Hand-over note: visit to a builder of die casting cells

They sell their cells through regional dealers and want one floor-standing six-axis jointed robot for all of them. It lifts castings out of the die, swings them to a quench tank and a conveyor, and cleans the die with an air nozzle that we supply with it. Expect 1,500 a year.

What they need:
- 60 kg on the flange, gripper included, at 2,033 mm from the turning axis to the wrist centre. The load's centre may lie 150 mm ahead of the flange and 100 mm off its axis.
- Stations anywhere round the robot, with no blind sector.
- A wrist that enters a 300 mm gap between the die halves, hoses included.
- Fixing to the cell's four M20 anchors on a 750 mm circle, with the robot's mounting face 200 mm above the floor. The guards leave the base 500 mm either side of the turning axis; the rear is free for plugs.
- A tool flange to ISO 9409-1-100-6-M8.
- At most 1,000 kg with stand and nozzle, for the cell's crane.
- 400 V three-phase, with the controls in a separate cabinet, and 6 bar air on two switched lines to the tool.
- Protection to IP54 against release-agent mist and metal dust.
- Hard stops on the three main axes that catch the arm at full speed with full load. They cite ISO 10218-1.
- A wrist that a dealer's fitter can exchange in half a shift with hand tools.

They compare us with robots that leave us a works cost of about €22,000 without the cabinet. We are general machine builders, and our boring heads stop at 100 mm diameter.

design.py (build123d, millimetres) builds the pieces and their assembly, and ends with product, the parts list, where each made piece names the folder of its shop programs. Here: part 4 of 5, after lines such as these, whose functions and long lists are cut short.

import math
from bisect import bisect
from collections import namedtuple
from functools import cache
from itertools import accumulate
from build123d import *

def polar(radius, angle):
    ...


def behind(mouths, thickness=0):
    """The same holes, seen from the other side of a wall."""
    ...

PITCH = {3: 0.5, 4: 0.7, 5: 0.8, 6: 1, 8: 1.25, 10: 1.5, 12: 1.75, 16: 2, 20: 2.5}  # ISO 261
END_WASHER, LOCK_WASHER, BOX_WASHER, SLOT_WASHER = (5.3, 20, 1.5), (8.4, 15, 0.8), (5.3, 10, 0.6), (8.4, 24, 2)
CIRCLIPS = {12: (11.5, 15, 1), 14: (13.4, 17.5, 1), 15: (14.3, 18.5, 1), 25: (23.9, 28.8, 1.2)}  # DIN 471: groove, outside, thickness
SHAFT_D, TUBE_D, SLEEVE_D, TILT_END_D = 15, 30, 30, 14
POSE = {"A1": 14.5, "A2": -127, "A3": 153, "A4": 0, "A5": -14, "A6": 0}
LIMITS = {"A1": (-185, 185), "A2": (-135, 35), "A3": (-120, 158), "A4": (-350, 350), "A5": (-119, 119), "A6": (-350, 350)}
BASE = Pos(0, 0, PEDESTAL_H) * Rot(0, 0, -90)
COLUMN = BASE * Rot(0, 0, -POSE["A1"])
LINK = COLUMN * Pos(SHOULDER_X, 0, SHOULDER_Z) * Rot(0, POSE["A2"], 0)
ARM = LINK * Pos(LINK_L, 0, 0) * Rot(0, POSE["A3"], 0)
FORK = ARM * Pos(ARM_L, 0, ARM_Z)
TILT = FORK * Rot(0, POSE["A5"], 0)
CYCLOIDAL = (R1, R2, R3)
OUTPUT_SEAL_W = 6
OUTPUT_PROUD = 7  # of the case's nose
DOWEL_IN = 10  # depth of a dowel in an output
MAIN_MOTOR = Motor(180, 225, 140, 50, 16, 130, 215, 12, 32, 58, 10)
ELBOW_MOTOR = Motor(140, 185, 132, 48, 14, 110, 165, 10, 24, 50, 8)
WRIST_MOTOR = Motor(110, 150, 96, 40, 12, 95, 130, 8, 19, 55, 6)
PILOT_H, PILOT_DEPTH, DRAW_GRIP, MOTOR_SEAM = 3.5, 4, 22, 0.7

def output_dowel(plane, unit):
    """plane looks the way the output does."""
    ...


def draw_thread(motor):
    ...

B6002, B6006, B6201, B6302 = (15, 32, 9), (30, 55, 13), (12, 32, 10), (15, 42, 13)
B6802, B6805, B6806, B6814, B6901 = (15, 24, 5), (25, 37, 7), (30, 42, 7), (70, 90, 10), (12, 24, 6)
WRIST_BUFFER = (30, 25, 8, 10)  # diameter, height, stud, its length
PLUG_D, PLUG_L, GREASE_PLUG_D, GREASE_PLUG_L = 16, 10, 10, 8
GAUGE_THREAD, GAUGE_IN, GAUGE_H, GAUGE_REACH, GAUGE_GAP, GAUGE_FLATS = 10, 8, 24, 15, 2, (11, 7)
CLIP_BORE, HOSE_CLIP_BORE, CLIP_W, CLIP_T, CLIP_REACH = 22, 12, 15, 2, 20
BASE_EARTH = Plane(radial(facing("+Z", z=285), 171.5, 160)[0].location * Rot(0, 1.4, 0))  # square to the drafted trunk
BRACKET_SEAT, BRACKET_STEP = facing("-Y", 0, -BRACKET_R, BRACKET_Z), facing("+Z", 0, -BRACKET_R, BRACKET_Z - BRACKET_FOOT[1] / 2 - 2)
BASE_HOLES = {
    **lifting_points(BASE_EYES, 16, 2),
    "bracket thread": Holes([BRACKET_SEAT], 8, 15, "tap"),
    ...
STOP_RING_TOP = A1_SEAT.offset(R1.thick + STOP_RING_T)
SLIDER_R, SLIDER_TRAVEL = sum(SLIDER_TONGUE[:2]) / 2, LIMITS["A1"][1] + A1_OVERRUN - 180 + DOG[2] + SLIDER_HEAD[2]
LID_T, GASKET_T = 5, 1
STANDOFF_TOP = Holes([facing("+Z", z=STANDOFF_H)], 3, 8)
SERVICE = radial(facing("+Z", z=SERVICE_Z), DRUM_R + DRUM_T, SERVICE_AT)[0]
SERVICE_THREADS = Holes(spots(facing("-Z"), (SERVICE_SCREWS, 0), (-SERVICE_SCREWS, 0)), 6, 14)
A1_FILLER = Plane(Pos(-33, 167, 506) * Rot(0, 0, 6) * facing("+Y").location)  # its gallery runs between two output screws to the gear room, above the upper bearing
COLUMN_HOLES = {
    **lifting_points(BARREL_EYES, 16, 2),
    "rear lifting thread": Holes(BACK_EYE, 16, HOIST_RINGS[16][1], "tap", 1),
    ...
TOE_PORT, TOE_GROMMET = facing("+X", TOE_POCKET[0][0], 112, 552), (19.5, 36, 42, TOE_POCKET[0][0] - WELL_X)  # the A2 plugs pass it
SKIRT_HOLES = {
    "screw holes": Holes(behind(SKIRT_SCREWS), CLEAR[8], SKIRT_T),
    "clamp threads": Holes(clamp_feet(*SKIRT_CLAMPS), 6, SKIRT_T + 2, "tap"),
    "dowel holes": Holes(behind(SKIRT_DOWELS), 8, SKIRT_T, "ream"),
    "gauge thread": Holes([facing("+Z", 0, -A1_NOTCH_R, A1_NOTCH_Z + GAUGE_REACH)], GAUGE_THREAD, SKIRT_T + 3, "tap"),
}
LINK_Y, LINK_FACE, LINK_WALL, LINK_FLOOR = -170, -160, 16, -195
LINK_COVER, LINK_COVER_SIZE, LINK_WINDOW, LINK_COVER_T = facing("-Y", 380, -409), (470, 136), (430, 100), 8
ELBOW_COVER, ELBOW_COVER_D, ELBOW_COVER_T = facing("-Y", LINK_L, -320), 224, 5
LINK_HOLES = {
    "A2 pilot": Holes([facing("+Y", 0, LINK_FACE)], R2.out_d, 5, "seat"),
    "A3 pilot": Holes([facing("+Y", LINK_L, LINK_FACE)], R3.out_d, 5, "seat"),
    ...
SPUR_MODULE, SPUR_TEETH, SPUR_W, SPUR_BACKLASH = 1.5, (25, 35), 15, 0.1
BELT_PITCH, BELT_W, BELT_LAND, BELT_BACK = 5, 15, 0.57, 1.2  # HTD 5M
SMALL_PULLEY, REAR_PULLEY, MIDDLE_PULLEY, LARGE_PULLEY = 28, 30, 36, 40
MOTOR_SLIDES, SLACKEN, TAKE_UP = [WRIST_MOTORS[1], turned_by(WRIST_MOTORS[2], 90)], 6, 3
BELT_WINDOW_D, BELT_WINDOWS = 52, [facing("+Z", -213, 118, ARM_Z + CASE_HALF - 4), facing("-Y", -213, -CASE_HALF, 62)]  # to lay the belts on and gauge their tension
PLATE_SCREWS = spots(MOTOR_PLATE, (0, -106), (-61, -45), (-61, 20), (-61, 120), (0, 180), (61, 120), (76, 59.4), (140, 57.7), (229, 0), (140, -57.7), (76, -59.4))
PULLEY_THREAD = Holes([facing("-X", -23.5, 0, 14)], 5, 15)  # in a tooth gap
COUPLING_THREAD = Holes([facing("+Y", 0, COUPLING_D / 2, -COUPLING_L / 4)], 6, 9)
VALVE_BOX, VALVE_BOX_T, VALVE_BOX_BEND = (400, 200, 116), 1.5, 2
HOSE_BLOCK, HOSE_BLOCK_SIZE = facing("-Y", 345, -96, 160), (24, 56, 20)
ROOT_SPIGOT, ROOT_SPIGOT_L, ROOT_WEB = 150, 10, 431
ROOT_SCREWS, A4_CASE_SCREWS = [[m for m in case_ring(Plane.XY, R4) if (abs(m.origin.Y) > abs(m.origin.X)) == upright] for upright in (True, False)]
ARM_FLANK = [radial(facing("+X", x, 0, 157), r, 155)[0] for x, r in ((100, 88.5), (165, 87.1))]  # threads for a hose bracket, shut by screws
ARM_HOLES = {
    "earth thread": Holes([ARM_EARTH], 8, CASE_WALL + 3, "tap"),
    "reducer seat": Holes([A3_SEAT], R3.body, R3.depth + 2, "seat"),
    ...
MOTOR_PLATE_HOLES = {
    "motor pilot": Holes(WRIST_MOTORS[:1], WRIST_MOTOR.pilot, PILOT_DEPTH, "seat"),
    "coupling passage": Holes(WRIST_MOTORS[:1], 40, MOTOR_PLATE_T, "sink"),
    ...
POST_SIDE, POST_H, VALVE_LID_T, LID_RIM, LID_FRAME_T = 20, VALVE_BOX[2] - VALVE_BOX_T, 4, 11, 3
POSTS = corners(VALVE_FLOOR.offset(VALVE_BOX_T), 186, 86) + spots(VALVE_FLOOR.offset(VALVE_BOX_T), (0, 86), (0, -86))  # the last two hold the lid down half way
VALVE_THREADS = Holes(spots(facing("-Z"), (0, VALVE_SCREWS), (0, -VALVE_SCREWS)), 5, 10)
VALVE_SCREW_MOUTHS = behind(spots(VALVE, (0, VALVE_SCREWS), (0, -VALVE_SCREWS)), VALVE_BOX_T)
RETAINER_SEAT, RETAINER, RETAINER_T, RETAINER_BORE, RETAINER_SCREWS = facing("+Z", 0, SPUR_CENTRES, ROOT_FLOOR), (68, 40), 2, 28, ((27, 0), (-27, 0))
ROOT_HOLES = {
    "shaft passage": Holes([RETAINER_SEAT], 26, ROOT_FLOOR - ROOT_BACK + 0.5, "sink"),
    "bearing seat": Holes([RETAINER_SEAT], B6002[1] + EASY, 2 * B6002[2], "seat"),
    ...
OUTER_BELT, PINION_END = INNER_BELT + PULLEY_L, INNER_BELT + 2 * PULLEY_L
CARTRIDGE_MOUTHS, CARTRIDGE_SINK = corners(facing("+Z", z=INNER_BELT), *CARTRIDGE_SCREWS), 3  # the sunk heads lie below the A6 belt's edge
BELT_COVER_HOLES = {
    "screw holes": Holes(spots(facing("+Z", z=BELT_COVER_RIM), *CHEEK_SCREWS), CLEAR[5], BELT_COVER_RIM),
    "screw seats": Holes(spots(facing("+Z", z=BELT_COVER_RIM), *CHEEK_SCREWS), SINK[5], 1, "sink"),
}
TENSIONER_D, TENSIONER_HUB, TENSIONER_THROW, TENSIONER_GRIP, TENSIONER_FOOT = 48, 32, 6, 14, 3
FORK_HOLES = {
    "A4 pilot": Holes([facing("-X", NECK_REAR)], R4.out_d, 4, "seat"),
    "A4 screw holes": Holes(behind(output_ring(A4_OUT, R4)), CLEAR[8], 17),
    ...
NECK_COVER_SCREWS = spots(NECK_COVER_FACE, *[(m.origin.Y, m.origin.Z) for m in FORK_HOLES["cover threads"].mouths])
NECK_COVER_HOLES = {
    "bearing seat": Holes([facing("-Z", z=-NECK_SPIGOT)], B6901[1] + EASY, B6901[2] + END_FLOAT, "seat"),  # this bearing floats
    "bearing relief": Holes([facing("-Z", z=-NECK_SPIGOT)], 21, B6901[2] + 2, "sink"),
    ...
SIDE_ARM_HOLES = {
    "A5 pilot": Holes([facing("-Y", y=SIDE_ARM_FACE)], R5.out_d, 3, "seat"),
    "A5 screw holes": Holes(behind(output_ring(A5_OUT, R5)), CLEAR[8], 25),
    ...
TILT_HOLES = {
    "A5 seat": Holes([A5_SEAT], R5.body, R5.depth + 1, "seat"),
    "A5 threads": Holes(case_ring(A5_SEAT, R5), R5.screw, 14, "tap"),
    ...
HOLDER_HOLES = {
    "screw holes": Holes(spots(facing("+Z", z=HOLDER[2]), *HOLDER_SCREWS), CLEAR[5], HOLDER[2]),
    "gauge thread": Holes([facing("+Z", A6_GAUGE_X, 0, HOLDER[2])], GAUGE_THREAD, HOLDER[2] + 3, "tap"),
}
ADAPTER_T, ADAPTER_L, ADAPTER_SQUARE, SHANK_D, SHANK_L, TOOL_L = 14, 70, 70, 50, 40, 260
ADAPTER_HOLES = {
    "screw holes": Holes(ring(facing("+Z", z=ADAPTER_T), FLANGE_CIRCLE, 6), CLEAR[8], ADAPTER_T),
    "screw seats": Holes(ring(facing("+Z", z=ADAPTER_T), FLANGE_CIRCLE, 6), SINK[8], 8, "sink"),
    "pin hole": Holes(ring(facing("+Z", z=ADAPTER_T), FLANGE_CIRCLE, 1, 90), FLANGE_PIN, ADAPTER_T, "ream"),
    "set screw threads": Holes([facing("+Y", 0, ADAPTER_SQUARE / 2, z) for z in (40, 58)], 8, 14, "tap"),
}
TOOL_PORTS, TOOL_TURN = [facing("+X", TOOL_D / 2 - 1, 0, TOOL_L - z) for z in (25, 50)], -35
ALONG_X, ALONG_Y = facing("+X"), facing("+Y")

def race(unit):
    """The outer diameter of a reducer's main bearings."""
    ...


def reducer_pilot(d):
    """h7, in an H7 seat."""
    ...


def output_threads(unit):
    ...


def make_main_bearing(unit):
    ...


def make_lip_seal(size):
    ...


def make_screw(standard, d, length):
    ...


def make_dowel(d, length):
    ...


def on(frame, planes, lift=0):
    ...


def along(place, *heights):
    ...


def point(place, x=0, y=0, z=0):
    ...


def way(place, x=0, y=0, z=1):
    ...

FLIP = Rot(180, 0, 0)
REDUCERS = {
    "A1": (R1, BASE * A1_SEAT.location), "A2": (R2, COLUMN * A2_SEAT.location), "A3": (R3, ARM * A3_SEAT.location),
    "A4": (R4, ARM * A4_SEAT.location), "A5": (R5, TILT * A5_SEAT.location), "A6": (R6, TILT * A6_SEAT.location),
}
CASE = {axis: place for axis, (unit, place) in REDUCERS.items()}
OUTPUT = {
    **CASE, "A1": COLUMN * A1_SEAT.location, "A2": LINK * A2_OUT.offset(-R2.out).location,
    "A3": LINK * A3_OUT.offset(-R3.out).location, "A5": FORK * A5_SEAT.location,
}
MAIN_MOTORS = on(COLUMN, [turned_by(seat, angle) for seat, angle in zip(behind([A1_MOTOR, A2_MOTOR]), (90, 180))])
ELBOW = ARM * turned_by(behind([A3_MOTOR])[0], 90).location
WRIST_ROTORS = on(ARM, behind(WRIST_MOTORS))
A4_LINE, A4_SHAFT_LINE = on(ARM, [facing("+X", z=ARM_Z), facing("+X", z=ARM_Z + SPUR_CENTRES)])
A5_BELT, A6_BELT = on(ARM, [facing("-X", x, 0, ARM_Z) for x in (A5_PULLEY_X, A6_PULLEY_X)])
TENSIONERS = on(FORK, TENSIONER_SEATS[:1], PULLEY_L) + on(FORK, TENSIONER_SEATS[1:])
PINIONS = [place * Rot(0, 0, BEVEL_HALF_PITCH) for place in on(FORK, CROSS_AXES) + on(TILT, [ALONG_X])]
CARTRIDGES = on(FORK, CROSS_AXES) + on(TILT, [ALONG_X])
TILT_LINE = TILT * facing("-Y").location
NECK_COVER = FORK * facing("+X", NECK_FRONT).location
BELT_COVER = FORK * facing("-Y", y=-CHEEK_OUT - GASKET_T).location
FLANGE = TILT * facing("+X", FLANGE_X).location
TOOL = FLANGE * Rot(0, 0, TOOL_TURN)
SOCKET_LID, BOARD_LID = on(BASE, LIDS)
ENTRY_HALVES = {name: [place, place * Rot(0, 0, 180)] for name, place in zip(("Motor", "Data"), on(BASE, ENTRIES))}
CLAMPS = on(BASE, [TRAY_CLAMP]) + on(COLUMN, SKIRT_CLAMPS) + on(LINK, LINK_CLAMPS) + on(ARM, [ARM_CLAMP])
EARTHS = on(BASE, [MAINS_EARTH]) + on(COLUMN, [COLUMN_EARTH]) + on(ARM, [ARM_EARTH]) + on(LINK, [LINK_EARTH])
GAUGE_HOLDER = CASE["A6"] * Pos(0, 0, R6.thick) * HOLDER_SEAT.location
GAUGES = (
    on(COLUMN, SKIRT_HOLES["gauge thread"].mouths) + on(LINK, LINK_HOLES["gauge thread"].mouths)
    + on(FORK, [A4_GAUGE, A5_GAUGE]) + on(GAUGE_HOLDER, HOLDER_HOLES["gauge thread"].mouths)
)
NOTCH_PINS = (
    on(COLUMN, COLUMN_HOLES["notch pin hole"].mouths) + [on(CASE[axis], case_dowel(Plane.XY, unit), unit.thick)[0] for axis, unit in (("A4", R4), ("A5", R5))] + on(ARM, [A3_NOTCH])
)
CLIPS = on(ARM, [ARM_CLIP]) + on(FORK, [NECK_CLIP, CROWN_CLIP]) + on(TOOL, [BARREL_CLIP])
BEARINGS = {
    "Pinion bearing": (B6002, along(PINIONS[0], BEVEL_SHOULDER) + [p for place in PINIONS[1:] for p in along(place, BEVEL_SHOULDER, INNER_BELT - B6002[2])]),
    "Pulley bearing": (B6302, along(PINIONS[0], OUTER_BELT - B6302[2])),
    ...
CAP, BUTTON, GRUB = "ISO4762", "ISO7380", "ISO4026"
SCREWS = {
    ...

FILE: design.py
    "Plate screw": (BUTTON, 6, 25, on(ARM, PLATE_SCREWS, -MOTOR_PLATE_HOLES["screw seats"].depth)),
    "Flank screw": (CAP, 8, 12, on(ARM, ARM_FLANK)),
    "Valve box screw": (CAP, 6, 12, on(ARM, ARM_HOLES["box threads"].mouths, VALVE_BOX_T)),
    "Valve screw": (BUTTON, 5, 10, on(ARM, VALVE_SCREW_MOUTHS)),
    "Post screw": (BUTTON, 6, 12, on(ARM, behind(POSTS, VALVE_BOX_T))),
    "Valve lid screw": (BUTTON, 6, 20, on(ARM, POSTS, POST_H + GASKET_T + VALVE_LID_T + LID_FRAME_T)),
    "Hose block screw": (CAP, 5, 30, on(ARM, ARM_HOLES["hose block threads"].mouths, HOSE_BLOCK_SIZE[2])),
    "Retainer screw": (CAP, 4, 12, on(CASE["A4"], ROOT_HOLES["retainer threads"].mouths, RETAINER_T)),
    "Fork cartridge screw": (CAP, 5, 16, [p for place in CARTRIDGES[:2] for p in on(place, CARTRIDGE_MOUTHS, -CARTRIDGE_SINK)]),
    "Tilt cartridge screw": (CAP, 5, 12, on(CARTRIDGES[2], CARTRIDGE_MOUTHS, -CARTRIDGE_SINK)),
    "Pinion end screw": (BUTTON, 5, 12, [place * Pos(0, 0, PINION_END + END_WASHER[2]) for place in PINIONS]),
    "Neck cover screw": (CAP, 5, 16, on(NECK_COVER, NECK_COVER_SCREWS, -NECK_COVER_HOLES["screw seats"].depth)),
    "Belt cover screw": (CAP, 5, 16, on(BELT_COVER, BELT_COVER_HOLES["screw seats"].mouths, -BELT_COVER_HOLES["screw seats"].depth)),
    "Side arm screw": (CAP, 10, 30, on(FORK, SIDE_ARM_HOLES["foot screw seats"].mouths, -SIDE_ARM_HOLES["foot screw seats"].depth)),
    "Adapter screw": (CAP, 8, 16, on(FLANGE, ADAPTER_HOLES["screw seats"].mouths, -ADAPTER_HOLES["screw seats"].depth)),
    "Tool set screw": (GRUB, 8, 10, on(FLANGE, ADAPTER_HOLES["set screw threads"].mouths)),
}


def screws(name):
    *size, places = SCREWS[name]
    return [place * make_screw(*size) for place in places]


def placed(places, piece):
    return [place * piece for place in places]


def rings(name, make):
    size, places = BEARINGS[name]
    return placed(places, make(size))


def main_bearings(axis):
    unit, place = REDUCERS[axis]
    heights = (-12 - unit.thick, 14) if unit in CYCLOIDAL else (unit.out - OUTPUT_PROUD - OUTPUT_SEAL_W - unit.thick + 2,)
    return placed(along(place, *heights), make_main_bearing(unit))


def output_seal(axis):
    unit, place = REDUCERS[axis]
    return place * Pos(0, 0, unit.out - OUTPUT_PROUD) * FLIP * make_lip_seal((reducer_pilot(unit.out_d), race(unit), OUTPUT_SEAL_W))


def dowel(axis):
    unit = REDUCERS[axis][0]
    return on(OUTPUT[axis], output_dowel(Plane.XY, unit), unit.out - DOWEL_IN)[0] * make_dowel(unit.dowel, 2 * DOWEL_IN)


def plugs(places):
    return placed(places, make_screw(GRUB, PLUG_D, PLUG_L))


OIL_PLUGS = (
    on(BASE, BASE_HOLES["oil drain"].mouths) + on(COLUMN, [A1_FILLER] + COLUMN_HOLES["oil ports"].mouths) + on(ARM, ARM_HOLES["oil ports"].mouths)
    + on(NECK_COVER, NECK_COVER_HOLES["oil port"].mouths) + on(ARM, ARM_HOLES["coupling port"].mouths)
)
GREASE_PLUGS = on(CASE["A4"], ROOT_HOLES["grease ports"].mouths) + on(TILT, TILT_HOLES["grease ports"].mouths)
INPUT_SEALS = [place * Pos(0, 0, PILOT_DEPTH + 3) for place in MAIN_MOTORS + [ELBOW]]

# ================================================================ parts list


def copies(*names):
    """Copy names: "Key 2 3" gives Key-2 and Key-3, a screw's name all of its copies, any other name the first."""
    out = []
    for name in names:
        piece = name.rstrip("0123456789 ")
        numbers = name[len(piece):].split() or range(1, 1 + (len(SCREWS[name][3]) if name in SCREWS else 1))
        out += [name] if name.startswith("@") else [f"{piece}-{n}" for n in numbers]
    return out


def threads(*patterns):
    return [{"male": False, "d": h.d, "pitch": PITCH[h.d], "from": list(m.origin), "to": list(m.offset(-h.depth).origin)} for h in patterns for m in h.mouths]


def stud(d, start, end):
    return [{"male": True, "d": d, "pitch": PITCH[d], "from": [0, 0, start], "to": [0, 0, end]}]


def bought(name, material, finish, grams, **more):
    return {"bought": name, "material": material, "finish": finish, "grams": round(grams, 1), **more}


ORANGE, BLACK, GREY, STEEL = "#e4671f paint", "#151515 paint", "#d2d3d0 paint", "bright steel"
S235, S355, DC01, IRON, GEAR_STEEL, C45 = "mild steel S235", "structural steel S355", "steel DC01", "ductile iron", "case-hardening steel 16MnCr5", "steel C45"
STAINLESS = ("stainless steel 303", "stainless steel")
A356, A5052, A6061, A6063 = "aluminium A356", "aluminium 5052-H32", "aluminium 6061-T6", "aluminium 6063-T6"
MADE = {
    "Floor plate": (S235, BLACK), "Pedestal wall": (S235, BLACK), "Pedestal top": (S235, BLACK),
    "Base": (IRON, ORANGE), "Cable tray": (S235, BLACK), "Front shell": (DC01, BLACK), "Rear shell": (DC01, BLACK),
    "Box panel": (S235, BLACK), "Junction box": (A6063, BLACK), "Box gasket": ("rubber NBR", "black rubber"),
    "Socket lid": (A5052, BLACK), "Board lid": (A5052, BLACK), "Resolver board": ("FR4", "green plastic"),
    "Column": (IRON, ORANGE), "Skirt": (A5052, ORANGE), "Clamp half": (A6063, ORANGE),
    "Link arm": (A356, ORANGE), "Link cover": (A5052, ORANGE), "Elbow cover": (A5052, ORANGE),
    "Arm": (A356, ORANGE), "Motor plate": (A6061, ORANGE), "Wrist root": (A6061, ORANGE),
    "A4 shaft": (C45, STEEL), "A5 tube": (C45, STEEL), "A6 shaft": (C45, STEEL), "Wrist shaft": (C45, STEEL), "Tilt shaft": (GEAR_STEEL, STEEL), "Nut bar": (S355, "zinc steel"),
    "A4 pinion": (GEAR_STEEL, STEEL), "A4 wheel": (GEAR_STEEL, STEEL), "Bearing retainer": (DC01, "blackened steel"),
    "A5 pinion": (GEAR_STEEL, STEEL), "A5 cartridge": (C45, STEEL), "A5 spacer": (C45, STEEL),
    "Bevel pinion": (GEAR_STEEL, STEEL), "Bevel sleeve": (GEAR_STEEL, STEEL), "Tube bevel": (GEAR_STEEL, STEEL), "Shaft bevel": (GEAR_STEEL, STEEL),
    "Cartridge": (C45, STEEL), "Spacer": (C45, STEEL), "Sleeve spacer": (C45, STEEL), "Tube ring": (C45, STEEL), "Tensioner post": (C45, STEEL),
    "Fork": (A356, ORANGE), "Side arm": (A356, ORANGE), "Belt cover": (A356, ORANGE), "Cheek gasket": ("rubber NBR", "black rubber"),
    "Neck cover": (A6061, ORANGE), "Tilt housing": (A356, ORANGE), "Seal ring": (A6061, "black anodised aluminium"),
    "Tool flange": ("alloy steel 42CrMo4", "nickel"), "Tool adapter": (A6061, GREY), "Tool barrel": (A6061, GREY),
    "Valve box": (DC01, GREY), "Valve gasket": ("sponge rubber NBR", "black rubber"), "Valve lid": ("acrylic", "clear"), "Lid frame": (DC01, GREY), "Corner post": (A6061, GREY),
    "Stop ring": (S355, "blackened steel"), "Stop slider": (C45, "blackened steel"), "Slider keeper": (S355, "blackened steel"), "Stop dog": (C45, "blackened steel"), "Crush tube": (S235, "zinc steel"),
    "Zeroing cartridge": STAINLESS, "Gauge pin": STAINLESS, "Gauge spring": ("stainless steel 304", "stainless steel"), "Notch pin": STAINLESS, "Notch bracket": (S355, "zinc steel"),
    "Gauge holder": (A6061, "black anodised aluminium"), "Shoulder buffer": (S235, "zinc steel"), "Stop buffer": (S235, "zinc steel"),
}


def parts_list():
    pieces = {name: {"folder": name.lower().replace(" ", "_"), "material": material, "finish": finish} for name, (material, finish) in MADE.items()}
    pieces["Zeroing cartridge"]["threads"] = stud(GAUGE_THREAD, -2, -GAUGE_IN)
    for name, holes in (("Skirt", SKIRT_HOLES), ("Link arm", LINK_HOLES), ("Fork", FORK_HOLES), ("Side arm", SIDE_ARM_HOLES), ("Gauge holder", HOLDER_HOLES)):
        pieces[name]["threads"] = threads(holes["gauge thread"])
    for name, (standard, d, length, _) in SCREWS.items():
        pieces[name] = {"bought": f"{standard} M{d}x{length}", "finish": "blackened steel"}
    for axis, name, grams in (
        ("A1", "cycloidal reducer, compact series 500, 140 to 1, 4900 N m, with main bearings for 11000 N m of tilt and input gear", 57000),
        ("A2", "cycloidal reducer 450, 175 to 1, 4410 N m, with main bearings and input gear", 66000),
        ("A3", "cycloidal reducer 160, 140 to 1, 1568 N m, with main bearings and input gear", 26000),
        ("A4", "strain wave reducer, hollow high-torque unit 45, 50 to 1, 229 N m at 2000 rpm, 345 N m continuous limit, crossed roller output", 7400),
        ("A5", "strain wave reducer, high-torque unit 45, 50 to 1, 229 N m at 2000 rpm, 345 N m continuous limit, crossed roller output", 6800),
        ("A6", "strain wave reducer, high-torque unit 32, 50 to 1, 99 N m at 2000 rpm, 140 N m continuous limit, crossed roller output", 3200),
    ):
        unit = REDUCERS[axis][0]
        case, output, wave, bearing = (0.3, 0.64 - 1050 / grams, 1050 / grams, 0.029) if unit in CYCLOIDAL else (0.44, 0.27, 0.23, 0.058)
        pieces[f"{axis} reducer case"] = bought(name, "alloy steel", ORANGE if axis in "A4 A5 A6" else "grey steel", case * grams)
        pieces[f"{axis} reducer output"] = bought(name, "alloy steel", STEEL, output * grams, threads=threads(output_threads(unit)))
        pieces[f"{axis} reducer input"] = bought(name, "alloy steel", STEEL, wave * grams)
        pieces[f"{axis} main bearing"] = bought(name, "bearing steel", STEEL, bearing * grams)
        pieces[f"{axis} output seal"] = bought(name, "rubber FKM", "black rubber", 0.002 * grams)
    for motor, name, grams in (
        ("Main", "AC servo motor 180, 400 V, 4.7 kW, continuous 24 N m at standstill and 15 N m at 3000 rpm, 16 A, with 24 V brake and resolver", 26000),
        ("Elbow", "AC servo motor 140, 400 V, 2.6 kW, continuous 11 N m at standstill and 8.3 N m at 3000 rpm, 8 A, with 24 V brake and resolver", 15000),
        ("Wrist", "AC servo motor 110, 400 V, 1.2 kW, continuous 4.5 N m at standstill and 3.8 N m at 3000 rpm, 3 A, with 24 V brake and resolver", 7000),
    ):
        for part, material, finish, share in (
            ("housing", "aluminium", BLACK, 0.26), ("stator", "electrical steel", "copper", 0.42), ("rotor", "alloy steel", STEEL, 0.23),
            ("brake", "steel", "grey steel", 0.08), ("resolver", "steel", "brass", 0.01),
        ):
            pieces[f"{motor} motor {part}"] = bought(name, material, finish, share * grams)
    for name, motor in (("Main", MAIN_MOTOR), ("Elbow", ELBOW_MOTOR)):
        pieces[f"{name} motor rotor"]["threads"] = threads(draw_thread(motor))
    for name, (size, _) in BEARINGS.items():
        number = {B6002: 6002, B6006: 6006, B6201: 6201, B6302: 6302, B6802: 6802, B6805: 6805, B6901: 6901}.get(size)
        thin = bought("thin section bearing {} x {} x {}, radial".format(*size), "bearing steel", STEEL, 68 if size is B6814 else 13)
        pieces[name + " inner"] = pieces[name + " outer"] = {"bought": f"BEARING {number}"} if number else thin
    for name, teeth, bore, grams in (
        ("Motor pulley", REAR_PULLEY, WRIST_MOTOR.shaft, 195), ("Tube pulley", REAR_PULLEY, TUBE_D, 140), ("Shaft pulley", REAR_PULLEY, SHAFT_D, 225), ("Small pulley", SMALL_PULLEY, SHAFT_D, 190),
        ("Middle pulley", MIDDLE_PULLEY, SHAFT_D, 340), ("Large pulley", LARGE_PULLEY, TILT_END_D, 430), ("Sleeve pulley", LARGE_PULLEY, SLEEVE_D, 340),
    ):
        pieces[name] = bought(f"belt pulley, round-tooth 5 mm pitch, {teeth} teeth, {BELT_W} mm belt, bore {bore}, keyway", "steel", "grey steel", grams)
    pieces["Motor pulley"]["threads"] = pieces["Tube pulley"]["threads"] = threads(PULLEY_THREAD)
    for name, length in (("A5 motor belt", 475), ("A6 motor belt", 375), ("A5 wrist belt", 670), ("A6 wrist belt", 550)):
        pieces[name] = bought(f"timing belt round-tooth 5 mm, polyurethane with steel cords for 1000 N, {BELT_W} wide, endless, {length} long", "urethane rubber", "black rubber", length / 15)
    for axis, (unit, _) in REDUCERS.items():
        pieces[f"{axis} dowel"] = {"bought": f"ISO2338 {unit.dowel}x{2 * DOWEL_IN}"}
    tensioner = f"eccentric belt tensioner, roller {TENSIONER_D} x 19 on sealed bearings, {TENSIONER_THROW} mm throw, for M8"
    return pieces | {
        "Base pin": {"bought": "ISO2338 16x40"}, "Root dowel": {"bought": "ISO2338 6x20"}, "Flange pin": {"bought": "ISO2338 8x20"},
        "Bracket dowel": {"bought": "ISO2338 6x20"}, "Skirt dowel": {"bought": "ISO2338 8x20"},
        "Side arm dowel": bought("hardened dowel pin ISO 8734, 10 x 28", "steel", STEEL, 17), "Dog dowel": bought("hardened dowel pin DIN 6325, 16 x 28", "steel", STEEL, 44),
        **{f"{name} circlip": bought(f"circlip DIN 471, {d} x {CIRCLIPS[d][2]}", "spring steel", "blackened steel", grams, flexible=True) for name, d, grams in (("Tilt", 12, 0.5), ("Pulley", 14, 0.6), ("Pinion", 15, 0.7), ("Root", 25, 1.9))},
        "Gauge clip": {"bought": "DIN6799 3.2", "flexible": True}, "Slot washer": bought("large washer 8.4 x 24 x 2", "steel", "zinc steel", 6.2),
        "Root seal": bought("rotary shaft seal 25 x 35 x 7, type A, fkm", "rubber FKM", "black rubber", 7),
        "Sleeve seal": bought("rotary shaft seal 15 x 21 x 3, for needle bearings, fkm", "rubber FKM", "black rubber", 1.3),
        "Grease plug": bought("screw plug M10, hexagon socket, with thread sealant", "steel", "blackened steel", 4, threads=stud(GREASE_PLUG_D, 0, -GREASE_PLUG_L)),
        "Breather": bought("gearbox breather M10, spring-loaded and shut below 0.2 bar", "stainless steel", "stainless steel", 22, threads=stud(10, 0, -10)),
        "Window cap": bought("rubber-coated end cap 52 x 10", "rubber NBR", "black rubber", 16),
        "Earth bar": bought("earth terminal bar, 6 ways to 10 mm2, for M8", "brass", "brass", 72),
        **{f"{name} entry half": bought(f"split cable entry plate 140 x 140, IP65, with gasket and insert for {count} cables", "PA6-GF30", "black plastic", 110) for name, count in (("Motor", 7), ("Data", 6))},
        "Key": bought("parallel key DIN 6885 A 5 x 5 x 14", "steel", STEEL, 2.5),
        "Shaft ring": bought("shim ring 15 x 18 x 2", "steel", STEEL, 1.2),
        "End washer": bought("large washer 5.3 x 20 x 1.5", "steel", "zinc steel", 3.4),
        "Input seal": bought("rotary shaft seal 45 x 62 x 8, type A, fkm", "rubber FKM", "black rubber", 22),
        "Flange seal": bought("rotary shaft seal 90 x 110 x 12, type A, fkm", "rubber FKM", "black rubber", 70),
        "Needle bearing": bought("needle bearing HK1512, 15 x 21 x 12", "bearing steel", STEEL, 11),
        "Coupling": bought("keyed shaft coupling 34 x 48, bores 19 and 15", "steel", "blackened steel", 250, threads=threads(COUPLING_THREAD)),
        "Oil plug": bought("screw plug M16, hexagon socket, with thread sealant", "steel", "blackened steel", 13, threads=stud(PLUG_D, 0, -PLUG_L)),
        "Sump cap": bought("sealing cap DIN 443, 63", "steel", "zinc steel", 72),
        "Flange cap": bought("sealing cap DIN 443, 22", "steel", "zinc steel", 6),
        "Tensioner hub": bought(tensioner, "steel", "zinc steel", 90), "Tensioner roller": bought(tensioner, "steel", STEEL, 130),
        "Arm clip": bought(f"rubber-lined cable clip DIN 3016, {CLIP_BORE} x {CLIP_W}", "steel", "zinc steel", 21),
        "Hose clip": bought(f"rubber-lined cable clip DIN 3016, {HOSE_CLIP_BORE} x {CLIP_W}", "steel", "zinc steel", 12),
        "Earth lock washer": bought("serrated lock washer DIN 6798 A 8.4", "spring steel", "zinc steel", 0.8),  # drawn pressed flat
        "Box lock washer": bought("serrated lock washer DIN 6798 A 5.3", "spring steel", "zinc steel", 0.3),
        "Tray grommet": bought("rubber grommet 40 x 50 x 6", "rubber", "black rubber", 14),
        "Column grommet": bought("split rubber grommet 19.5 x 36 x 12", "rubber", "black rubber", 18),
        "Edge trim": bought("rubber edge protection channel for 10 mm plate, 600 long", "rubber", "black rubber", 30),
        "Wrist buffer": bought("polyurethane stop buffer 30 x 25, stud M8", "urethane rubber", "black rubber", 36, threads=stud(WRIST_BUFFER[2], 0, -WRIST_BUFFER[3])),
        "Standoff": bought("hexagon standoff M3 x 40, male and female", "brass", "brass", 8, threads=stud(3, 0, -LID_T) + threads(STANDOFF_TOP)),
        "Motor socket": bought("heavy-duty bulkhead socket, size 16B, 40 contacts, 500 V 16 A", "aluminium", "grey paint", 260),
        "Data socket": bought("M23 flange socket, 6 pins", "brass", "nickel", 40),
        "Service unit": bought("air service unit with filter, regulator and 24 V valve socket", "aluminium", "grey paint", 1500, threads=threads(SERVICE_THREADS)),
        "Valve": bought("twin 2/2 solenoid valve, normally closed, on its sub-base, two coils 24 V 2 W, push-in ports", "aluminium", "aluminium", 600, threads=threads(VALVE_THREADS)),
        "Hose block": bought("two-way push-in hose coupling block, 6 mm", "aluminium", "aluminium", 70),
        "Tool fitting": bought("push-in fitting M6, 6 mm tube", "brass", "nickel", 8, threads=stud(6, 0, -5)),
        "Hose grommet": bought("rubber grommet 7 x 14 x 1.5", "rubber", "black rubber", 1.2),
        "Supply grommet": bought("rubber grommet 13 x 22 x 1.5", "rubber", "light grey rubber", 2.5),
    }


def motor_unit(size, n=1):
    return [f"{size} motor {part} {n}" for part in ("housing", "stator", "brake", "resolver")]


def case_unit(axis):
    return [f"{axis} reducer case", f"{axis} main bearing" + (" 1 2" if REDUCERS[axis][0] in CYCLOIDAL else ""), f"{axis} output seal"]


def case_side(axis):
    return case_unit(axis) + [f"{axis} case screw"]


def output_side(axis):
    return [f"{axis} reducer output", f"{axis} dowel", f"{axis} output screw"]


def gauge_unit(numbers):
    return [f"{name} {numbers}" for name in ("Zeroing cartridge", "Gauge pin", "Gauge spring", "Gauge clip", "Gauge cap")]


def bodies():
    return {
        "base": copies("Floor plate", "Base"),
        "column": copies(
            "Column", "Skirt", "Skirt screw", *output_side("A1"), *case_side("A2"), *motor_unit("Main", 1), *motor_unit("Main", 2), "A1 motor screw", "A2 motor screw",
            "Input seal 1 2", "Clamp half 3 4 5 6", "Skirt clamp screw", "Column grommet", "Edge trim",
            "Earth lock washer 2", "Earth screw 2", "Oil plug 2 3 4", *gauge_unit(1), "Notch pin 1", "Stop dog", "Dog screw", "Dog dowel", "Skirt dowel 1 2", "Breather 2"),
        "trailing stop": copies("Stop slider", "Slider keeper", "Keeper screw"),
        "link arm": copies(
            "Link arm", *output_side("A2"), *output_side("A3"), "Link cover", "Link cover screw", "Elbow cover", "Elbow cover screw",
            "Clamp half 7 8 9 10", "Link clamp screw", "Stop buffer 1 2", "Stop buffer screw", "Shoulder buffer 1 2", "Shoulder buffer screw", *gauge_unit("2 3"),
            "Earth lock washer 4", "Earth screw 4"),
        "arm": copies(
            "Arm", *case_side("A3"), *case_side("A4"), *motor_unit("Elbow"), "A3 motor screw", "Input seal 3", "Oil plug 5 6 8", "Notch pin 2 4",
            "Root dowel", "Root seal", "Root bearing outer", "Grease plug 1 2", "Window cap 1 2", "Nut bar 1 2 3 4", "Slot washer 1 2 3 4", "Nut bar screw",
            "Wrist root", "Root screw", "Motor plate", "Plate screw", *motor_unit("Wrist", "1 2 3"), "Wrist motor screw", "A5 motor belt", "A6 motor belt",
            "A4 shaft bearing outer 1 2", "Bearing retainer", "Retainer screw", "Tube bearing outer 1", "A6 shaft bearing outer 1", "Clamp half 11 12", "Arm clamp screw", "Arm clip", "Clip screw 1",
            "Valve box", "Valve box screw", "Valve", "Valve screw", "Corner post 1 2 3 4 5 6", "Post screw", "Valve gasket", "Valve lid", "Lid frame", "Valve lid screw",
            "Hose grommet 1 2", "Supply grommet", "Hose block", "Hose block screw", "Flank screw", "Earth lock washer 3", "Earth screw 3"),
        "fork": copies(
            "Fork", *output_side("A4"), *output_side("A5"), "Side arm", "Side arm screw", "Side arm dowel 1 2", "A5 cartridge", "Cartridge 1", "Fork cartridge screw",
            "Pinion bearing outer 1 2 3", "Pulley bearing outer", "Tube bearing outer 2", "Cover bearing outer", "A5 input bearing outer", "Tilt bearing outer", "Neck cover", "Neck cover screw",
            "Wrist buffer 1 2", "Oil plug 7", "Breather", *gauge_unit("4 5"), "A5 wrist belt", "A6 wrist belt", "Cheek gasket", "Belt cover", "Belt cover screw",
            "Tensioner post", "Tensioner hub 1 2", "A5 tensioner screw", "A6 tensioner screw", "Hose clip 1 2", "Clip screw 2 3"),
        "tilt housing": copies(
            "Tilt housing", *case_side("A5"), *case_side("A6"), "Tilt bearing inner", "Sleeve bearing outer", "Trunnion bearing outer", "Cartridge 2", "Tilt cartridge screw",
            "Pinion bearing outer 4 5", "Seal ring", "Flange seal", *gauge_unit(6), "Gauge holder", "Holder screw", "Notch pin 3", "Grease plug 3 4"),
        "flange": copies(
            "Tool flange", *output_side("A6"), "Flange pin", "Flange cap", "Tool adapter", "Adapter screw", "Tool barrel", "Tool set screw", "Tool fitting 1 2",
            "Hose clip 3", "Clip screw 4"),
        "A1 rotor": copies("Main motor rotor 1", "A1 reducer input", "Draw screw 1"),
        "A2 rotor": copies("Main motor rotor 2", "A2 reducer input", "Draw screw 2"),
        "A3 rotor": copies("Elbow motor rotor", "A3 reducer input", "Draw screw 3"),
        "A4 input": copies("A4 reducer input", "A4 wheel"),
        "A4 pinion": copies("A4 pinion", "A4 shaft bearing inner 1 2", "Pinion circlip"),
        "A4 rotor": copies("Wrist motor rotor 1", "Coupling", "Coupling screw", "A4 shaft", "Key 1"),
        "A5 input": copies("A5 reducer input", "Tilt shaft", "A5 input bearing inner", "Tilt circlip", "Large pulley", "Pulley circlip", "Key 5 6"),
        "A5 cross shaft": copies("A5 pinion", "Pinion bearing inner 1", "Pulley bearing inner", "A5 spacer", "Small pulley", "Key 7", "End washer 1", "Pinion end screw 1"),
        "A5 hollow shaft": copies("Tube bevel", "Tube bearing inner 2", "Root bearing inner", "Root circlip", "A6 shaft bearing outer 2"),
        "A5 drive tube": copies("A5 tube", "Tube ring", "Tube pulley", "Tube pulley screw", "Tube bearing inner 1", "Key 2"),
        "A5 rotor": copies("Wrist motor rotor 2", "Motor pulley 1", "Pulley screw 1"),
        "A6 input": copies("A6 reducer input", "Bevel pinion 2", "Pinion bearing inner 4 5", "Spacer 2 4", "Key 9", "End washer 3", "Pinion end screw 3"),
        "A6 sleeve": copies("Bevel sleeve", "Sleeve bearing inner", "Trunnion bearing inner", "Sleeve spacer", "Sleeve pulley", "Needle bearing", "Sleeve seal", "Key 10"),
        "A6 cross shaft": copies("Bevel pinion 1", "Pinion bearing inner 2 3", "Spacer 1 3", "Middle pulley", "Key 8", "End washer 2", "Pinion end screw 2"),
        "A6 wrist shaft": copies("Wrist shaft", "Shaft bevel", "A6 shaft bearing inner 2", "Cover bearing inner", "Key 4"),
        "A6 drive shaft": copies("A6 shaft", "Shaft pulley", "Shaft ring", "A6 shaft bearing inner 1", "Key 3"),
        "A6 rotor": copies("Wrist motor rotor 3", "Motor pulley 2", "Pulley screw 2"),
        "A5 idler": copies("Tensioner roller 1"), "A6 idler": copies("Tensioner roller 2"),
    }


def joins():
    pressed = {  # each piece, and what is pressed into or onto it
        "Pedestal top": ["Base pin 1 2"], "Base": ["Sump cap", "Bracket dowel 1 2"], "Column": ["Input seal 1 2", "Notch pin 1", "Dog dowel", "Skirt dowel 1 2"],
        "Arm": ["Input seal 3", "Root dowel", "Window cap 1 2", "Notch pin 4"],
        "Wrist root": ["Root seal", "Notch pin 2"], "Fork": ["Tube bearing outer 2", "Side arm dowel 1 2"], "Tilt housing": ["Notch pin 3"],
        "Seal ring": ["Flange seal"], "Tool flange": ["Flange pin", "Flange cap"], "A4 reducer input": ["A4 wheel"],
        "A4 shaft": ["Coupling"], "A4 pinion": ["A4 shaft bearing inner 1 2"],
        "A5 tube": ["Tube bearing inner 1"], "Tube bevel": ["Tube bearing inner 2", "Root bearing inner", "A6 shaft bearing outer 2"],
        "A6 shaft": ["A6 shaft bearing inner 1", "Shaft pulley"], "Wrist shaft": ["A6 shaft bearing inner 2", "Shaft bevel", "Cover bearing inner"],
        "Tilt shaft": ["A5 reducer input", "A5 input bearing inner"], "A5 input bearing outer": ["A5 reducer output"],
        "Bevel sleeve": ["Sleeve bearing inner", "Trunnion bearing inner", "Needle bearing", "Sleeve seal"],
        "A5 cartridge": ["Pinion bearing outer 1", "Pulley bearing outer"], "A5 pinion": ["Pinion bearing inner 1", "Pulley bearing inner"],
        **{f"{host} {n}": [f"Pinion bearing {side} {2 * n} {2 * n + 1}"] for host, side in (("Cartridge", "outer"), ("Bevel pinion", "inner")) for n in (1, 2)},
        **{f"{axis} reducer output": [f"{axis} dowel"] for axis in REDUCERS},
    }
    welds = [[wall, plate, "weld"] for wall in copies("Pedestal wall 1 2") for plate in copies("Floor plate", "Pedestal top")]  # MAG fillets
    bonded = {  # retaining compound: warm aluminium lets go of a thin pressed ring, and a hub that no screw clamps would fret on its key
        "Arm": ["Tube bearing outer 1"], "Motor plate": ["A6 shaft bearing outer 1"], "Wrist root": ["A4 shaft bearing outer 1 2", "Root bearing outer"],
        "Fork": ["Tilt bearing outer"], "Tilt housing": ["Tilt bearing inner", "Sleeve bearing outer", "Trunnion bearing outer"],
        "Tilt shaft": ["Large pulley"], "Bevel sleeve": ["Sleeve pulley"],
    }
    return welds + [[guest, copies(host)[0], kind] for kind, fits in (("press", pressed), ("glue", bonded)) for host, guests in fits.items() for guest in copies(*guests)]


# ================================================================ motion

AXES = {
    "A1": ("base", "column", CASE["A1"] * FLIP),
    "A2": ("column", "link arm", LINK * ALONG_Y.offset(LINK_FACE).location),
    "A3": ("link arm", "arm", ARM * ALONG_Y.offset(LINK_FACE).location),
    "A4": ("arm", "fork", CASE["A4"]),
    "A5": ("fork", "tilt housing", FORK * ALONG_Y.location),
    "A6": ("tilt housing", "flange", CASE["A6"]),
}
SPINDLES = {
    "A1 rotor": ("column", MAIN_MOTORS[0]), "A2 rotor": ("column", MAIN_MOTORS[1]), "A3 rotor": ("arm", ELBOW),
    "A4 input": ("arm", CASE["A4"]), "A4 pinion": ("arm", A4_SHAFT_LINE * Pos(0, 0, ROOT_WEB)), "A4 rotor": ("arm", WRIST_ROTORS[0]),
    "A5 input": ("tilt housing", TILT_LINE), "A5 cross shaft": ("fork", PINIONS[0]), "A5 hollow shaft": ("fork", CASE["A4"]),
    "A5 drive tube": ("fork", A4_LINE), "A5 rotor": ("arm", WRIST_ROTORS[1]),
    "A6 input": ("tilt housing", PINIONS[2]), "A6 sleeve": ("tilt housing", TILT_LINE), "A6 cross shaft": ("fork", PINIONS[1]),
    "A6 wrist shaft": ("fork", NECK_COVER), "A6 drive shaft": ("fork", A4_LINE), "A6 rotor": ("arm", WRIST_ROTORS[2]),
    **{f"{axis} idler": ("fork", place * Pos(-TENSIONER_THROW, 0, TENSIONER_GRIP)) for axis, place in zip(("A5", "A6"), TENSIONERS)},
}


def joints():
    def hinge(name, carrier, body, place):
        return {"name": name, "type": "hinge", "on": carrier, "moves": body, "at": point(place), "axis": way(place)}

    axes = [hinge(axis, *AXES[axis]) | {"range": [limit - POSE[axis] for limit in LIMITS[axis]]} for axis in AXES]
    trailing = hinge("trailing stop", "base", "trailing stop", BASE * STOP_RING_TOP.location) | {"range": [-SLIDER_TRAVEL, SLIDER_TRAVEL]}
    return axes + [trailing] + [hinge(name, carrier, name, place) for name, (carrier, place) in SPINDLES.items()]


def couples():
    def pair(follows, drive, follower, driver, **more):
        return {"follows": follows, "drive": drive, "between": copies(follower, driver), **more}

    def reducer(follows, axis, ratio):
        return pair(follows, axis, f"{axis} reducer input", f"{axis} reducer output", ratio=ratio, unit=True)

    return [
        reducer("A1 rotor", "A1", 140), reducer("A2 rotor", "A2", -175), reducer("A3 rotor", "A3", 140),
        reducer("A4 input", "A4", -50),
        pair("A4 pinion", "A4 input", "A4 pinion", "A4 wheel", ratio=-SPUR_TEETH[1] / SPUR_TEETH[0]),
        pair("A4 rotor", "A4 pinion", "A4 shaft", "A4 pinion", ratio=1),
        reducer("A5 input", "A5", -50),
        pair("A5 cross shaft", "A5 input", "Small pulley 1", "Large pulley", belt="A5 wrist belt-1"),
        pair("A5 idler", "A5 input", "Tensioner roller 1", "Large pulley", belt="A5 wrist belt-1"),
        pair("A5 hollow shaft", "A5 cross shaft", "Tube bevel", "A5 pinion", ratio=1),
        pair("A5 drive tube", "A5 hollow shaft", "A5 tube", "Tube bevel", ratio=1),
        pair("A5 rotor", "A5 drive tube", "Motor pulley 1", "Tube pulley", belt="A5 motor belt-1"),
        reducer("A6 input", "A6", -50),
        pair("A6 sleeve", "A6 input", "Bevel sleeve", "Bevel pinion 2", ratio=-1),
        pair("A6 cross shaft", "A6 sleeve", "Middle pulley", "Sleeve pulley", belt="A6 wrist belt-1"),
        pair("A6 idler", "A6 sleeve", "Tensioner roller 2", "Sleeve pulley", belt="A6 wrist belt-1"),
        pair("A6 wrist shaft", "A6 cross shaft", "Shaft bevel", "Bevel pinion 1", ratio=1),
        pair("A6 drive shaft", "A6 wrist shaft", "A6 shaft", "Wrist shaft", ratio=1),
        pair("A6 rotor", "A6 drive shaft", "Motor pulley 2", "Shaft pulley", belt="A6 motor belt-1"),
    ]


def drives():
    """Rated: the motor's continuous standstill torque x ratio x 0.8. Peak: what the motor, or else the reducer, bears while speeding up."""
    table = (
        ("A1", "Main", 1, 2690, 5380, 128), ("A2", "Main", 2, 3360, 6720, 102), ("A3", "Elbow", 1, 1230, 3000, 128),
        ("A4", "Wrist", 1, 250, 650, 260), ("A5", "Wrist", 2, 250, 650, 245), ("A6", "Wrist", 3, 140, 281, 322),  # A6: the reducer's continuous limit
    )
    coupled = {"A5": {"with": "A4"}, "A6": {"with": "A5"}}  # the A6 motor turns with A4 too
    return [
        {"joint": axis, "by": copies(f"{size} motor stator {n}", f"{size} motor rotor {n}"), "rated": rated, "peak": peak, "speed": speed, "brake": True, **coupled.get(axis, {})}
        for axis, size, n, rated, peak, speed in table
    ]


def blast():
    return {"of": "air", "bar": 6, "in": point(TOOL * TOOL_PORTS[0].location), "out": point(FLANGE, 0, 0, TOOL_L - 2), "bore": 2.5}


def show():
    stations = (
        (1.6, (-85, -60, 62, 0, 0, 0)), (0.9, (-85, -100, 105, 90, 40, 120)),
        (1.8, (105, -70, 80, 0, 80, -90)), (0.8, (105, -42, 78, 0, 54, 90)), (1.6, POSE.values()),
    )
    return [{"move": {axis: angle - POSE[axis] for axis, angle in zip(POSE, angles)}, "seconds": seconds} for seconds, angles in stations]


# ================================================================ order of assembly


def put(place, travel, *names):
    """They come along the place's z, from its other side if the travel is negative."""
    return {"put": copies(*names), "from": way(place, z=math.copysign(1, travel)), "travel": abs(travel)}


def group(name, first, *steps):
    return {"group": name, "steps": [{"put": copies(*first)}, *steps]}


def screw_in(name, numbers=None, travel=0):
    """One step for the screws of each direction."""
    _, _, length, places = SCREWS[name]
    steps = {}
    for n in numbers or range(1, len(places) + 1):
        step = put(places[n - 1], travel or length + 5)
        steps.setdefault(tuple(round(v, 3) for v in step["from"]), step)["put"].append(f"{name}-{n}")
    return list(steps.values())


def bearing(name, n=1):
    return f"{name} inner {n}", f"{name} outer {n}"


def reducer_unit(axis):
    return case_unit(axis) + [f"{axis} reducer output"] + ([] if REDUCERS[axis][0] in CYCLOIDAL else [f"{axis} reducer input"])


def motor_group(n, size, copy, place):
    return group(f"A{n} motor", [*motor_unit(size, copy), f"{size} motor rotor {copy}"], put(place, 60, f"A{n} reducer input"), *screw_in("Draw screw", [n], 150))


def key_in(place, *numbers):
    return put(place * Rot(0, 90, 0), 8, *[f"Key {n}" for n in numbers])


def clamp_on(n, screw, numbers=None):
    return [put(CLAMPS[n - 1], 30, f"Clamp half {2 * n - 1}"), put(CLAMPS[n - 1], 30, f"Clamp half {2 * n}"), *screw_in(screw, numbers)]


def gauge_in(n):
    place = GAUGES[n - 1]
    inside = put(place, 25, f"Gauge spring {n}"), put(place, 40, f"Gauge pin {n}"), put(place * Rot(0, -90, 0), 8, f"Gauge clip {n}"), *screw_in("Gauge cap", [n])
    return [group(f"A{n} gauge", [f"Zeroing cartridge {n}"], *inside), put(place, 16, f"@A{n} gauge")]


def grease_plug_in(*numbers):
    return [put(GREASE_PLUGS[n - 1], 12, f"Grease plug {n}") for n in numbers]


def plug_in(*numbers):
    return [put(OIL_PLUGS[n - 1], 14, f"Oil plug {n}") for n in numbers]


def belted(pulley, belt, run):
    """An endless belt, hung on its rimmed pulley before that goes on; the belt runs along the place's x."""
    return group(belt, [pulley], put(run * Rot(0, -90, 0), 10, belt))


def slid_in(motor, slide):
    place = ARM * slide.location
    return {"put": [motor], "path": [[SLACKEN * v for v in way(place, -1, 0, 0)], [80 * v for v in way(place)]]}


def cartridge_group(name, place, cartridge, pinion, spacer, inner, outer):
    return group(name, [cartridge], put(place, -15, *inner), put(place, -100, pinion), put(place, 90, spacer), put(place, 60, *outer))

def order():
    link_cover, elbow_cover = on(LINK, [LINK_COVER, ELBOW_COVER])
    bracket = BASE * BRACKET_SEAT.location
    base = [
        {"put": copies("Floor plate")}, put(BASE, 50, "Pedestal wall 1"), put(BASE, 200, "Pedestal wall 2"), put(BASE, 50, "Pedestal top"),
        put(BASE, 30, "Base pin 1 2"), put(BASE, 60, "Base"), *screw_in("Foot bolt"), put(BASE, 110, "Sump cap"),
        put(BASE, 320, "Cable tray"), *screw_in("Tray screw"), put(BASE, 20, "Tray grommet"),
        group("boxes", ["Box panel"], put(BOARD_LID, 20, "Box gasket 3 4"), put(BOARD_LID, 20, "Junction box 1 2"), *screw_in("Box screw")),
        put(BASE, 320, "@boxes"), *screw_in("Panel screw"),
        group("stop ring", ["Stop ring"], put(BASE, 30, "Crush tube 1 2"), *screw_in("Crush tube screw"), put(BASE, 30, "Stop slider"), put(BASE, -20, "Slider keeper"), *screw_in("Keeper screw")),
        put(BASE, 80, *reducer_unit("A1")), put(BASE, 80, "@stop ring"), *screw_in("A1 case screw"), put(BASE, 20, "A1 dowel"), *plug_in(1),
        put(BASE * BASE_EARTH.location, 10, "Earth bar"), *screw_in("Earth bar screw"),
        put(bracket, 15, "Bracket dowel 1 2"), put(bracket, 20, "Notch bracket"), *screw_in("Bracket screw"),
    ]
    column = [
        group("column", ["Column"], put(BASE, -15, "Skirt dowel 1 2"), put(BASE, -30, "Skirt"), *screw_in("Skirt screw"),
              put(COLUMN * TOE_PORT.location, 20, "Column grommet"), put(BASE, 20, "Edge trim"), put(BASE, 15, "Breather 2"),
              put(BASE, -40, "Dog dowel"), put(BASE, -30, "Stop dog"), *screw_in("Dog screw"), put(NOTCH_PINS[0], 25, "Notch pin 1")),
        put(BASE, 150, "@column"), *screw_in("A1 output screw"), put(BASE, 20, "Input seal 1"),
        motor_group(1, "Main", 1, MAIN_MOTORS[0]), put(BASE, 750, "@A1 motor"), *screw_in("A1 motor screw"),
        put(CASE["A2"], 230, *reducer_unit("A2")), *screw_in("A2 case screw"), put(CASE["A2"], 20, "A2 dowel"), put(CASE["A2"], -160, "Input seal 2"),
        motor_group(2, "Main", 2, MAIN_MOTORS[1]), put(CASE["A2"], -300, "@A2 motor"), *screw_in("A2 motor screw"), *plug_in(2, 3, 4), *gauge_in(1),
        group("link arm", ["Link arm"], put(LINK, 25, "Shoulder buffer 1", "Stop buffer 1"), put(LINK, -25, "Shoulder buffer 2", "Stop buffer 2"),
              *screw_in("Shoulder buffer screw", travel=95), *screw_in("Stop buffer screw", travel=50), *gauge_in(2), *gauge_in(3)),
        put(CASE["A2"], 300, "@link arm"), *screw_in("A2 output screw"),
    ]
    arm = [
        group("arm", ["Arm"], put(CASE["A3"], 240, *reducer_unit("A3")), *screw_in("A3 case screw"), put(CASE["A3"], 20, "A3 dowel"), *plug_in(5, 6), put(NOTCH_PINS[3], 25, "Notch pin 4"),
              put(A4_LINE, 20, "Root dowel"), put(CASE["A3"], 80, "Hose block"), *screw_in("Hose block screw"), *screw_in("Flank screw")),
        put(CASE["A3"], -60, "@arm"), *screw_in("A3 output screw"), put(ELBOW, -30, "Input seal 3"),
        motor_group(3, "Elbow", 1, ELBOW), put(ELBOW, -360, "@A3 motor"), *screw_in("A3 motor screw", travel=280),
    ]
    on_the_bench = [
        put(A4_LINE, 70, "Root seal"), put(A4_LINE, 80, *bearing("A4 shaft bearing", 1)), put(A4_LINE, 70, *bearing("A4 shaft bearing", 2)),
        put(A4_LINE, 70, "Bearing retainer"), *screw_in("Retainer screw"), put(A4_LINE, 100, "A4 pinion"), put(A4_LINE, -30, "Pinion circlip"), *grease_plug_in(1, 2),
        group("A4 reducer", reducer_unit("A4"), put(A4_LINE, -25, "A4 wheel"), put(A4_LINE, 20, "A4 dowel")),
        put(A4_LINE, 70, "@A4 reducer"), put(A4_LINE, 25, "Notch pin 2"), *screw_in("A4 case screw"),
        group("fork", ["Fork"], put(A4_LINE, -20, *bearing("Tube bearing", 2)), put(TILT_LINE, 60, *bearing("Tilt bearing")), put(TILT_LINE, -20, "Side arm dowel 1 2"),
              *gauge_in(4), put(FORK, 15, "Breather")),
        put(A4_LINE, 30, "@fork"), *screw_in("A4 output screw"),
        group("tube bevel", ["Tube bevel"], put(A4_LINE, 10, *bearing("A6 shaft bearing", 2))), put(A4_LINE, 520, "@tube bevel"),
        put(A4_LINE, -40, *bearing("Root bearing")), put(A4_LINE, -30, "Root circlip"),
        group("wrist shaft", ["Wrist shaft"], key_in(A4_LINE, 4), put(A4_LINE, 90, "Shaft bevel"), put(A4_LINE, 10, *bearing("Cover bearing"))), put(A4_LINE, 540, "@wrist shaft"),
        cartridge_group("A5 cartridge", PINIONS[0], "A5 cartridge", "A5 pinion", "A5 spacer", bearing("Pinion bearing"), bearing("Pulley bearing")),
        *[cartridge_group(name, PINIONS[n], f"Cartridge {n}", f"Bevel pinion {n}", f"Spacer {n}", bearing("Pinion bearing", 2 * n), bearing("Pinion bearing", 2 * n + 1))
          for n, name in enumerate(("A6 cartridge", "nose cartridge"), 1)],
        put(TILT_LINE, 100, "@A5 cartridge"), put(TILT_LINE, 100, "@A6 cartridge"), *screw_in("Fork cartridge screw"),
        group("neck cover", ["Neck cover"], put(A4_LINE, 15, "Wrist buffer 1 2"), *plug_in(7)),
        put(A4_LINE, 220, "@neck cover"), *screw_in("Neck cover screw"),
        group("tilt shaft", ["Tilt shaft"], key_in(TILT_LINE, 5)),
        group("tilt housing", ["Tilt housing"], put(TILT_LINE, -120, *bearing("Sleeve bearing")), put(TILT_LINE, -180, "Bevel sleeve"),
              put(TILT_LINE, 60, "Sleeve spacer"), put(TILT_LINE, 40, *bearing("Trunnion bearing")), put(TILT_LINE, 20, "Needle bearing"), put(TILT_LINE, 10, "Sleeve seal"),
              put(FLANGE, 110, "@nose cartridge"), *screw_in("Tilt cartridge screw"), put(FLANGE, 60, "Spacer 4"), key_in(PINIONS[2], 9),
              put(FLANGE, 40, *reducer_unit("A6")), put(FLANGE, 40, "End washer 3"), *screw_in("Pinion end screw", [3]),
              put(FLANGE, 30, "Seal ring"), *screw_in("A6 case screw"), put(FLANGE, 20, "Flange seal"),
              put(FLANGE, 25, "A6 dowel"), put(FLANGE, 30, "Tool flange"), *screw_in("A6 output screw"), put(FLANGE, 20, "Flange pin"), put(FLANGE, 20, "Flange cap"),
              put(TILT_LINE, -200, "@tilt shaft"), put(TILT_LINE, -80, *reducer_unit("A5")), put(TILT_LINE, -25, "Notch pin 3"), *screw_in("A5 case screw"),
              put(TILT_LINE, -20, *bearing("A5 input bearing")), put(TILT_LINE, -10, "Tilt circlip"), put(TILT_LINE, -20, "A5 dowel"), *grease_plug_in(3, 4),
              put(GAUGE_HOLDER, 10, "Gauge holder"), *screw_in("Holder screw"), *gauge_in(6)),
        put(TILT_LINE, -220, "@tilt housing"), put(TILT_LINE, -30, "Side arm"), *screw_in("Side arm screw"), *screw_in("A5 output screw"), *gauge_in(5),
        # The pulleys slide on by hand. Each belt goes on slack, and its tensioner after it.
        key_in(TILT_LINE, 10), put(TILT_LINE, 50, "Sleeve pulley"), key_in(PINIONS[1], 8), belted("Middle pulley", "A6 wrist belt", CARTRIDGES[1]), put(TILT_LINE, 50, "@A6 wrist belt"),
        put(TILT_LINE, 50, "Tensioner hub 2", "Tensioner roller 2"), *screw_in("A6 tensioner screw"), put(TILT_LINE, 50, "Spacer 3"),
        key_in(TILT_LINE, 6), put(TILT_LINE, 30, "Large pulley"), put(TILT_LINE, 10, "Pulley circlip"),
        key_in(PINIONS[0], 7), belted("Small pulley", "A5 wrist belt", CARTRIDGES[0]), put(TILT_LINE, 30, "@A5 wrist belt"),
        put(TILT_LINE, 10, "End washer 1 2"), *screw_in("Pinion end screw", (1, 2)),
        put(TILT_LINE, 50, "Tensioner post"), put(TILT_LINE, 30, "Tensioner hub 1", "Tensioner roller 1"), *screw_in("A5 tensioner screw"),
        put(TILT_LINE, 20, "Cheek gasket"), put(TILT_LINE, 20, "Belt cover"), *screw_in("Belt cover screw"),
    ]
    beside_the_neck = [
        {"put": [f"Root screw-{n}"], "path": [[95 * v for v in way(place)], [30 * v for v in way(place, *mouth.origin)]]}
        for n, (place, mouth) in enumerate(zip(SCREWS["Root screw"][3], ROOT_SCREWS), 1)]
    wrist = [group("wrist", ["Wrist root"], *on_the_bench), put(A4_LINE, 60, "@wrist"), *beside_the_neck]
    wrist_motors = [
        group("A4 shaft", ["A4 shaft"], key_in(A4_LINE, 1), put(A4_LINE, -30, "Coupling")), put(A4_LINE, -700, "@A4 shaft"),
        group("drive tube", ["A5 tube"], put(A4_LINE, -80, *bearing("Tube bearing", 1)), put(A4_LINE, -70, "Tube ring"), key_in(A4_LINE, 2), put(A4_LINE, -30, "Tube pulley"),
              *screw_in("Tube pulley screw"), put(A5_BELT * Rot(0, -90, 0), 10, "A5 motor belt")),
        put(A4_LINE, -700, "@drive tube"),
        group("drive shaft", ["A6 shaft"], key_in(A4_LINE, 3), put(A4_LINE, -40, "Shaft pulley"), put(A6_BELT * Rot(90, 0, 0), 10, "A6 motor belt"), put(A4_LINE, -10, "Shaft ring")),
        group("motor plate", ["Motor plate"], put(A4_LINE, 15, "Nut bar 1 2 3 4"), put(A4_LINE, -5, "Slot washer 1 2 3 4"), *screw_in("Nut bar screw"),
              put(A4_LINE, 10, *bearing("A6 shaft bearing", 1)), put(A4_LINE, 20, "@drive shaft")),
        put(A4_LINE, -680, "@motor plate"), *screw_in("Plate screw"),
        put(A4_LINE, -80, *motor_unit("Wrist", 1), "Wrist motor rotor 1"), *screw_in("Coupling screw", travel=70), *plug_in(8),
        # These motors go in at the slots' inner ends, take their belts through the windows, and are then drawn outward.
        group("A5 motor", [*motor_unit("Wrist", 2), "Wrist motor rotor 2"], put(A4_LINE, 50, "Motor pulley 1"), *screw_in("Pulley screw", [1])), slid_in("@A5 motor", MOTOR_SLIDES[0]),
        group("A6 motor", [*motor_unit("Wrist", 3), "Wrist motor rotor 3"], put(A4_LINE, 50, "Motor pulley 2"), *screw_in("Pulley screw", [2])), slid_in("@A6 motor", MOTOR_SLIDES[1]),
        *screw_in("Wrist motor screw"), *[put(place, 15, f"Window cap {n}") for n, place in enumerate(on(ARM, BELT_WINDOWS), 1)],
    ]
    dress = [
        *[put(place, 5, f"Earth lock washer {n}") for n, place in enumerate(EARTHS, 1)], put(BASE, 5, "Box lock washer 1 2"),
        group("valve box", ["Valve box"], put(ARM, 130, "Corner post 1 2 3 4 5 6"), *screw_in("Post screw"), put(ARM, 130, "Valve"), *screw_in("Valve screw"),
              put(A4_LINE, 10, "Hose grommet 1 2"), put(CASE["A3"], 10, "Supply grommet")),
        put(ARM, 40, "@valve box"), *screw_in("Valve box screw"), *screw_in("Earth screw"), *screw_in("Box earth screw"),
        # The cable set's tails hang out of the open boxes. The lids are wired in the hand, and the slack is coiled in behind them.
        group("socket lid", ["Socket lid"], put(SOCKET_LID, 30, "Motor socket"), *screw_in("Motor socket screw")),
        group("board lid", ["Board lid"], put(BOARD_LID, 20, "Data socket"), *screw_in("Data socket screw"),
              put(BOARD_LID, -10, "Standoff 1 2 3 4"), put(BOARD_LID, -20, "Resolver board"), *screw_in("Board screw")),
        put(BOARD_LID, 20, "Box gasket 1 2"), put(SOCKET_LID, 100, "@socket lid"), put(BOARD_LID, 100, "@board lid"), *screw_in("Lid screw"),
        *[{"put": copies(f"{name} entry half {n}"), "path": [[12 * v for v in way(half)], [20 * v for v in way(half, 1, 0, 0)]]}
          for name, halves in ENTRY_HALVES.items() for n, half in enumerate(halves, 1)], *screw_in("Entry screw"),
        *clamp_on(1, "Tray clamp screw"), *clamp_on(2, "Skirt clamp screw", (1, 2)), *clamp_on(3, "Skirt clamp screw", (3, 4)),
        *clamp_on(4, "Link clamp screw", (1, 2)), *clamp_on(5, "Link clamp screw", (3, 4)), *clamp_on(6, "Arm clamp screw"),
        put(FLANGE, 20, "Tool adapter"), *screw_in("Adapter screw"), put(FLANGE, 50, "Tool barrel"), *screw_in("Tool set screw"), put(TOOL * TOOL_PORTS[0].location, 10, "Tool fitting 1 2"),
        *[put(place, 20, name) for place, name in zip(CLIPS, ("Arm clip", "Hose clip 1", "Hose clip 2", "Hose clip 3"))], *screw_in("Clip screw"),
        put(link_cover, 20, "Link cover"), *screw_in("Link cover screw"), put(elbow_cover, 100, "Elbow cover"), *screw_in("Elbow cover screw"),
        put(ARM, 20, "Valve gasket"), put(ARM, 20, "Valve lid"), put(ARM, 10, "Lid frame"), *screw_in("Valve lid screw"),
        group("front shell", ["Front shell"], put(BASE * SERVICE.location, 20, "Service unit"), *screw_in("Service unit screw")),
        put(BOARD_LID, -450, "@front shell"), put(BOARD_LID, 480, "Rear shell"), *screw_in("Drum screw"),
    ]
    return base + column + arm + wrist + wrist_motors + dress


# ================================================================ wiring
# The controller stands in a cabinet of its own: its stop button cuts the drives and lets the brakes fall.
# Motors: 3 x 400 V from six inverters through the motor socket; 16 A on 4 mm2 for A1 and A2, 8 A on 1.5 mm2 for A3, 3 A on 1 mm2 for A4 to A6.
# The mains fuses and each motor's current limit are in the cabinet. Each motor has its earth core and a screen, which ends on the plugs' shells.
# Earth: the cabinet's 16 mm2 conductor is bolted to the foot. From the bar on the base, leads go to the socket's leading frame contact, both boxes, the column, the link arm and the arm.
# Lids, panel and covers are bonded by their screws, which bear on masked seats and are threaded into earthed metal.
# Service loops in both boxes let each lid be drawn 150 mm off with its wires on. The motor cables are stripped for theirs, and their screens go on as braids.
# Brakes: 24 V, 1 A each, from the cabinet's brake output, in the motor cables.
# Resolvers, thermistors and their screens: to J1 to J6 of the resolver board, which takes 24 V, 0.4 A and RS-485 through the data socket.
# Valve: 24 V, 0.1 A a coil, and air at 6 bar, from the service unit.

DATA_NETS = ["+24V", "GND", "DATA_A", "DATA_B"]
COLOURS = ["white", "brown", "green", "yellow", "grey", "pink", "blue", "red", "black"]  # DIN 47100; the ninth is the screen's drain wire
# The service loops: radius, angle and height in their boxes
MOTOR_LOOP = [(30, 0, 120), (48, 90, 100), (48, 180, 84), (48, 270, 68), (30, 360, 48)]
DATA_LOOP = [(54, 45, 76), (56, 130, 96), (52, 215, 114), (28, 290, 146)]


def resolver_nets(axis):
    return [f"EXC{axis}", "GND", f"SIN{axis}_P", f"SIN{axis}_N", f"COS{axis}_P", f"COS{axis}_N", f"TEMP{axis}", "GND", "SCREEN"]


def end(copy, by, place, **more):
    return {"on": copy, "by": by, "at": point(place), "out": way(place), "row": way(place, 1, 0, 0), **more}


def breakout(frame, at, heading):
    return {"at": point(frame, *at), "along": way(frame, *heading)}


def clipped(copy, place, bore):
    return {"by": copy, **breakout(place, (0, CLIP_REACH, bore / 2 + CLIP_T), (1, 0, 0))}


def via(frame, *points):
    return [point(frame, *p) for p in points]


def coil(frame, loop, start=0):
    return via(frame, *[(*polar(radius, start + angle), z) for radius, angle, z in loop])


def covered(cover, *stations):
    return {"via": list(stations), "cover": cover}


def cores(nets, colours, amps):
    return [[net, str(pin), str(pin), colour, amps] for pin, (net, colour) in enumerate(zip(nets, colours), 1)]
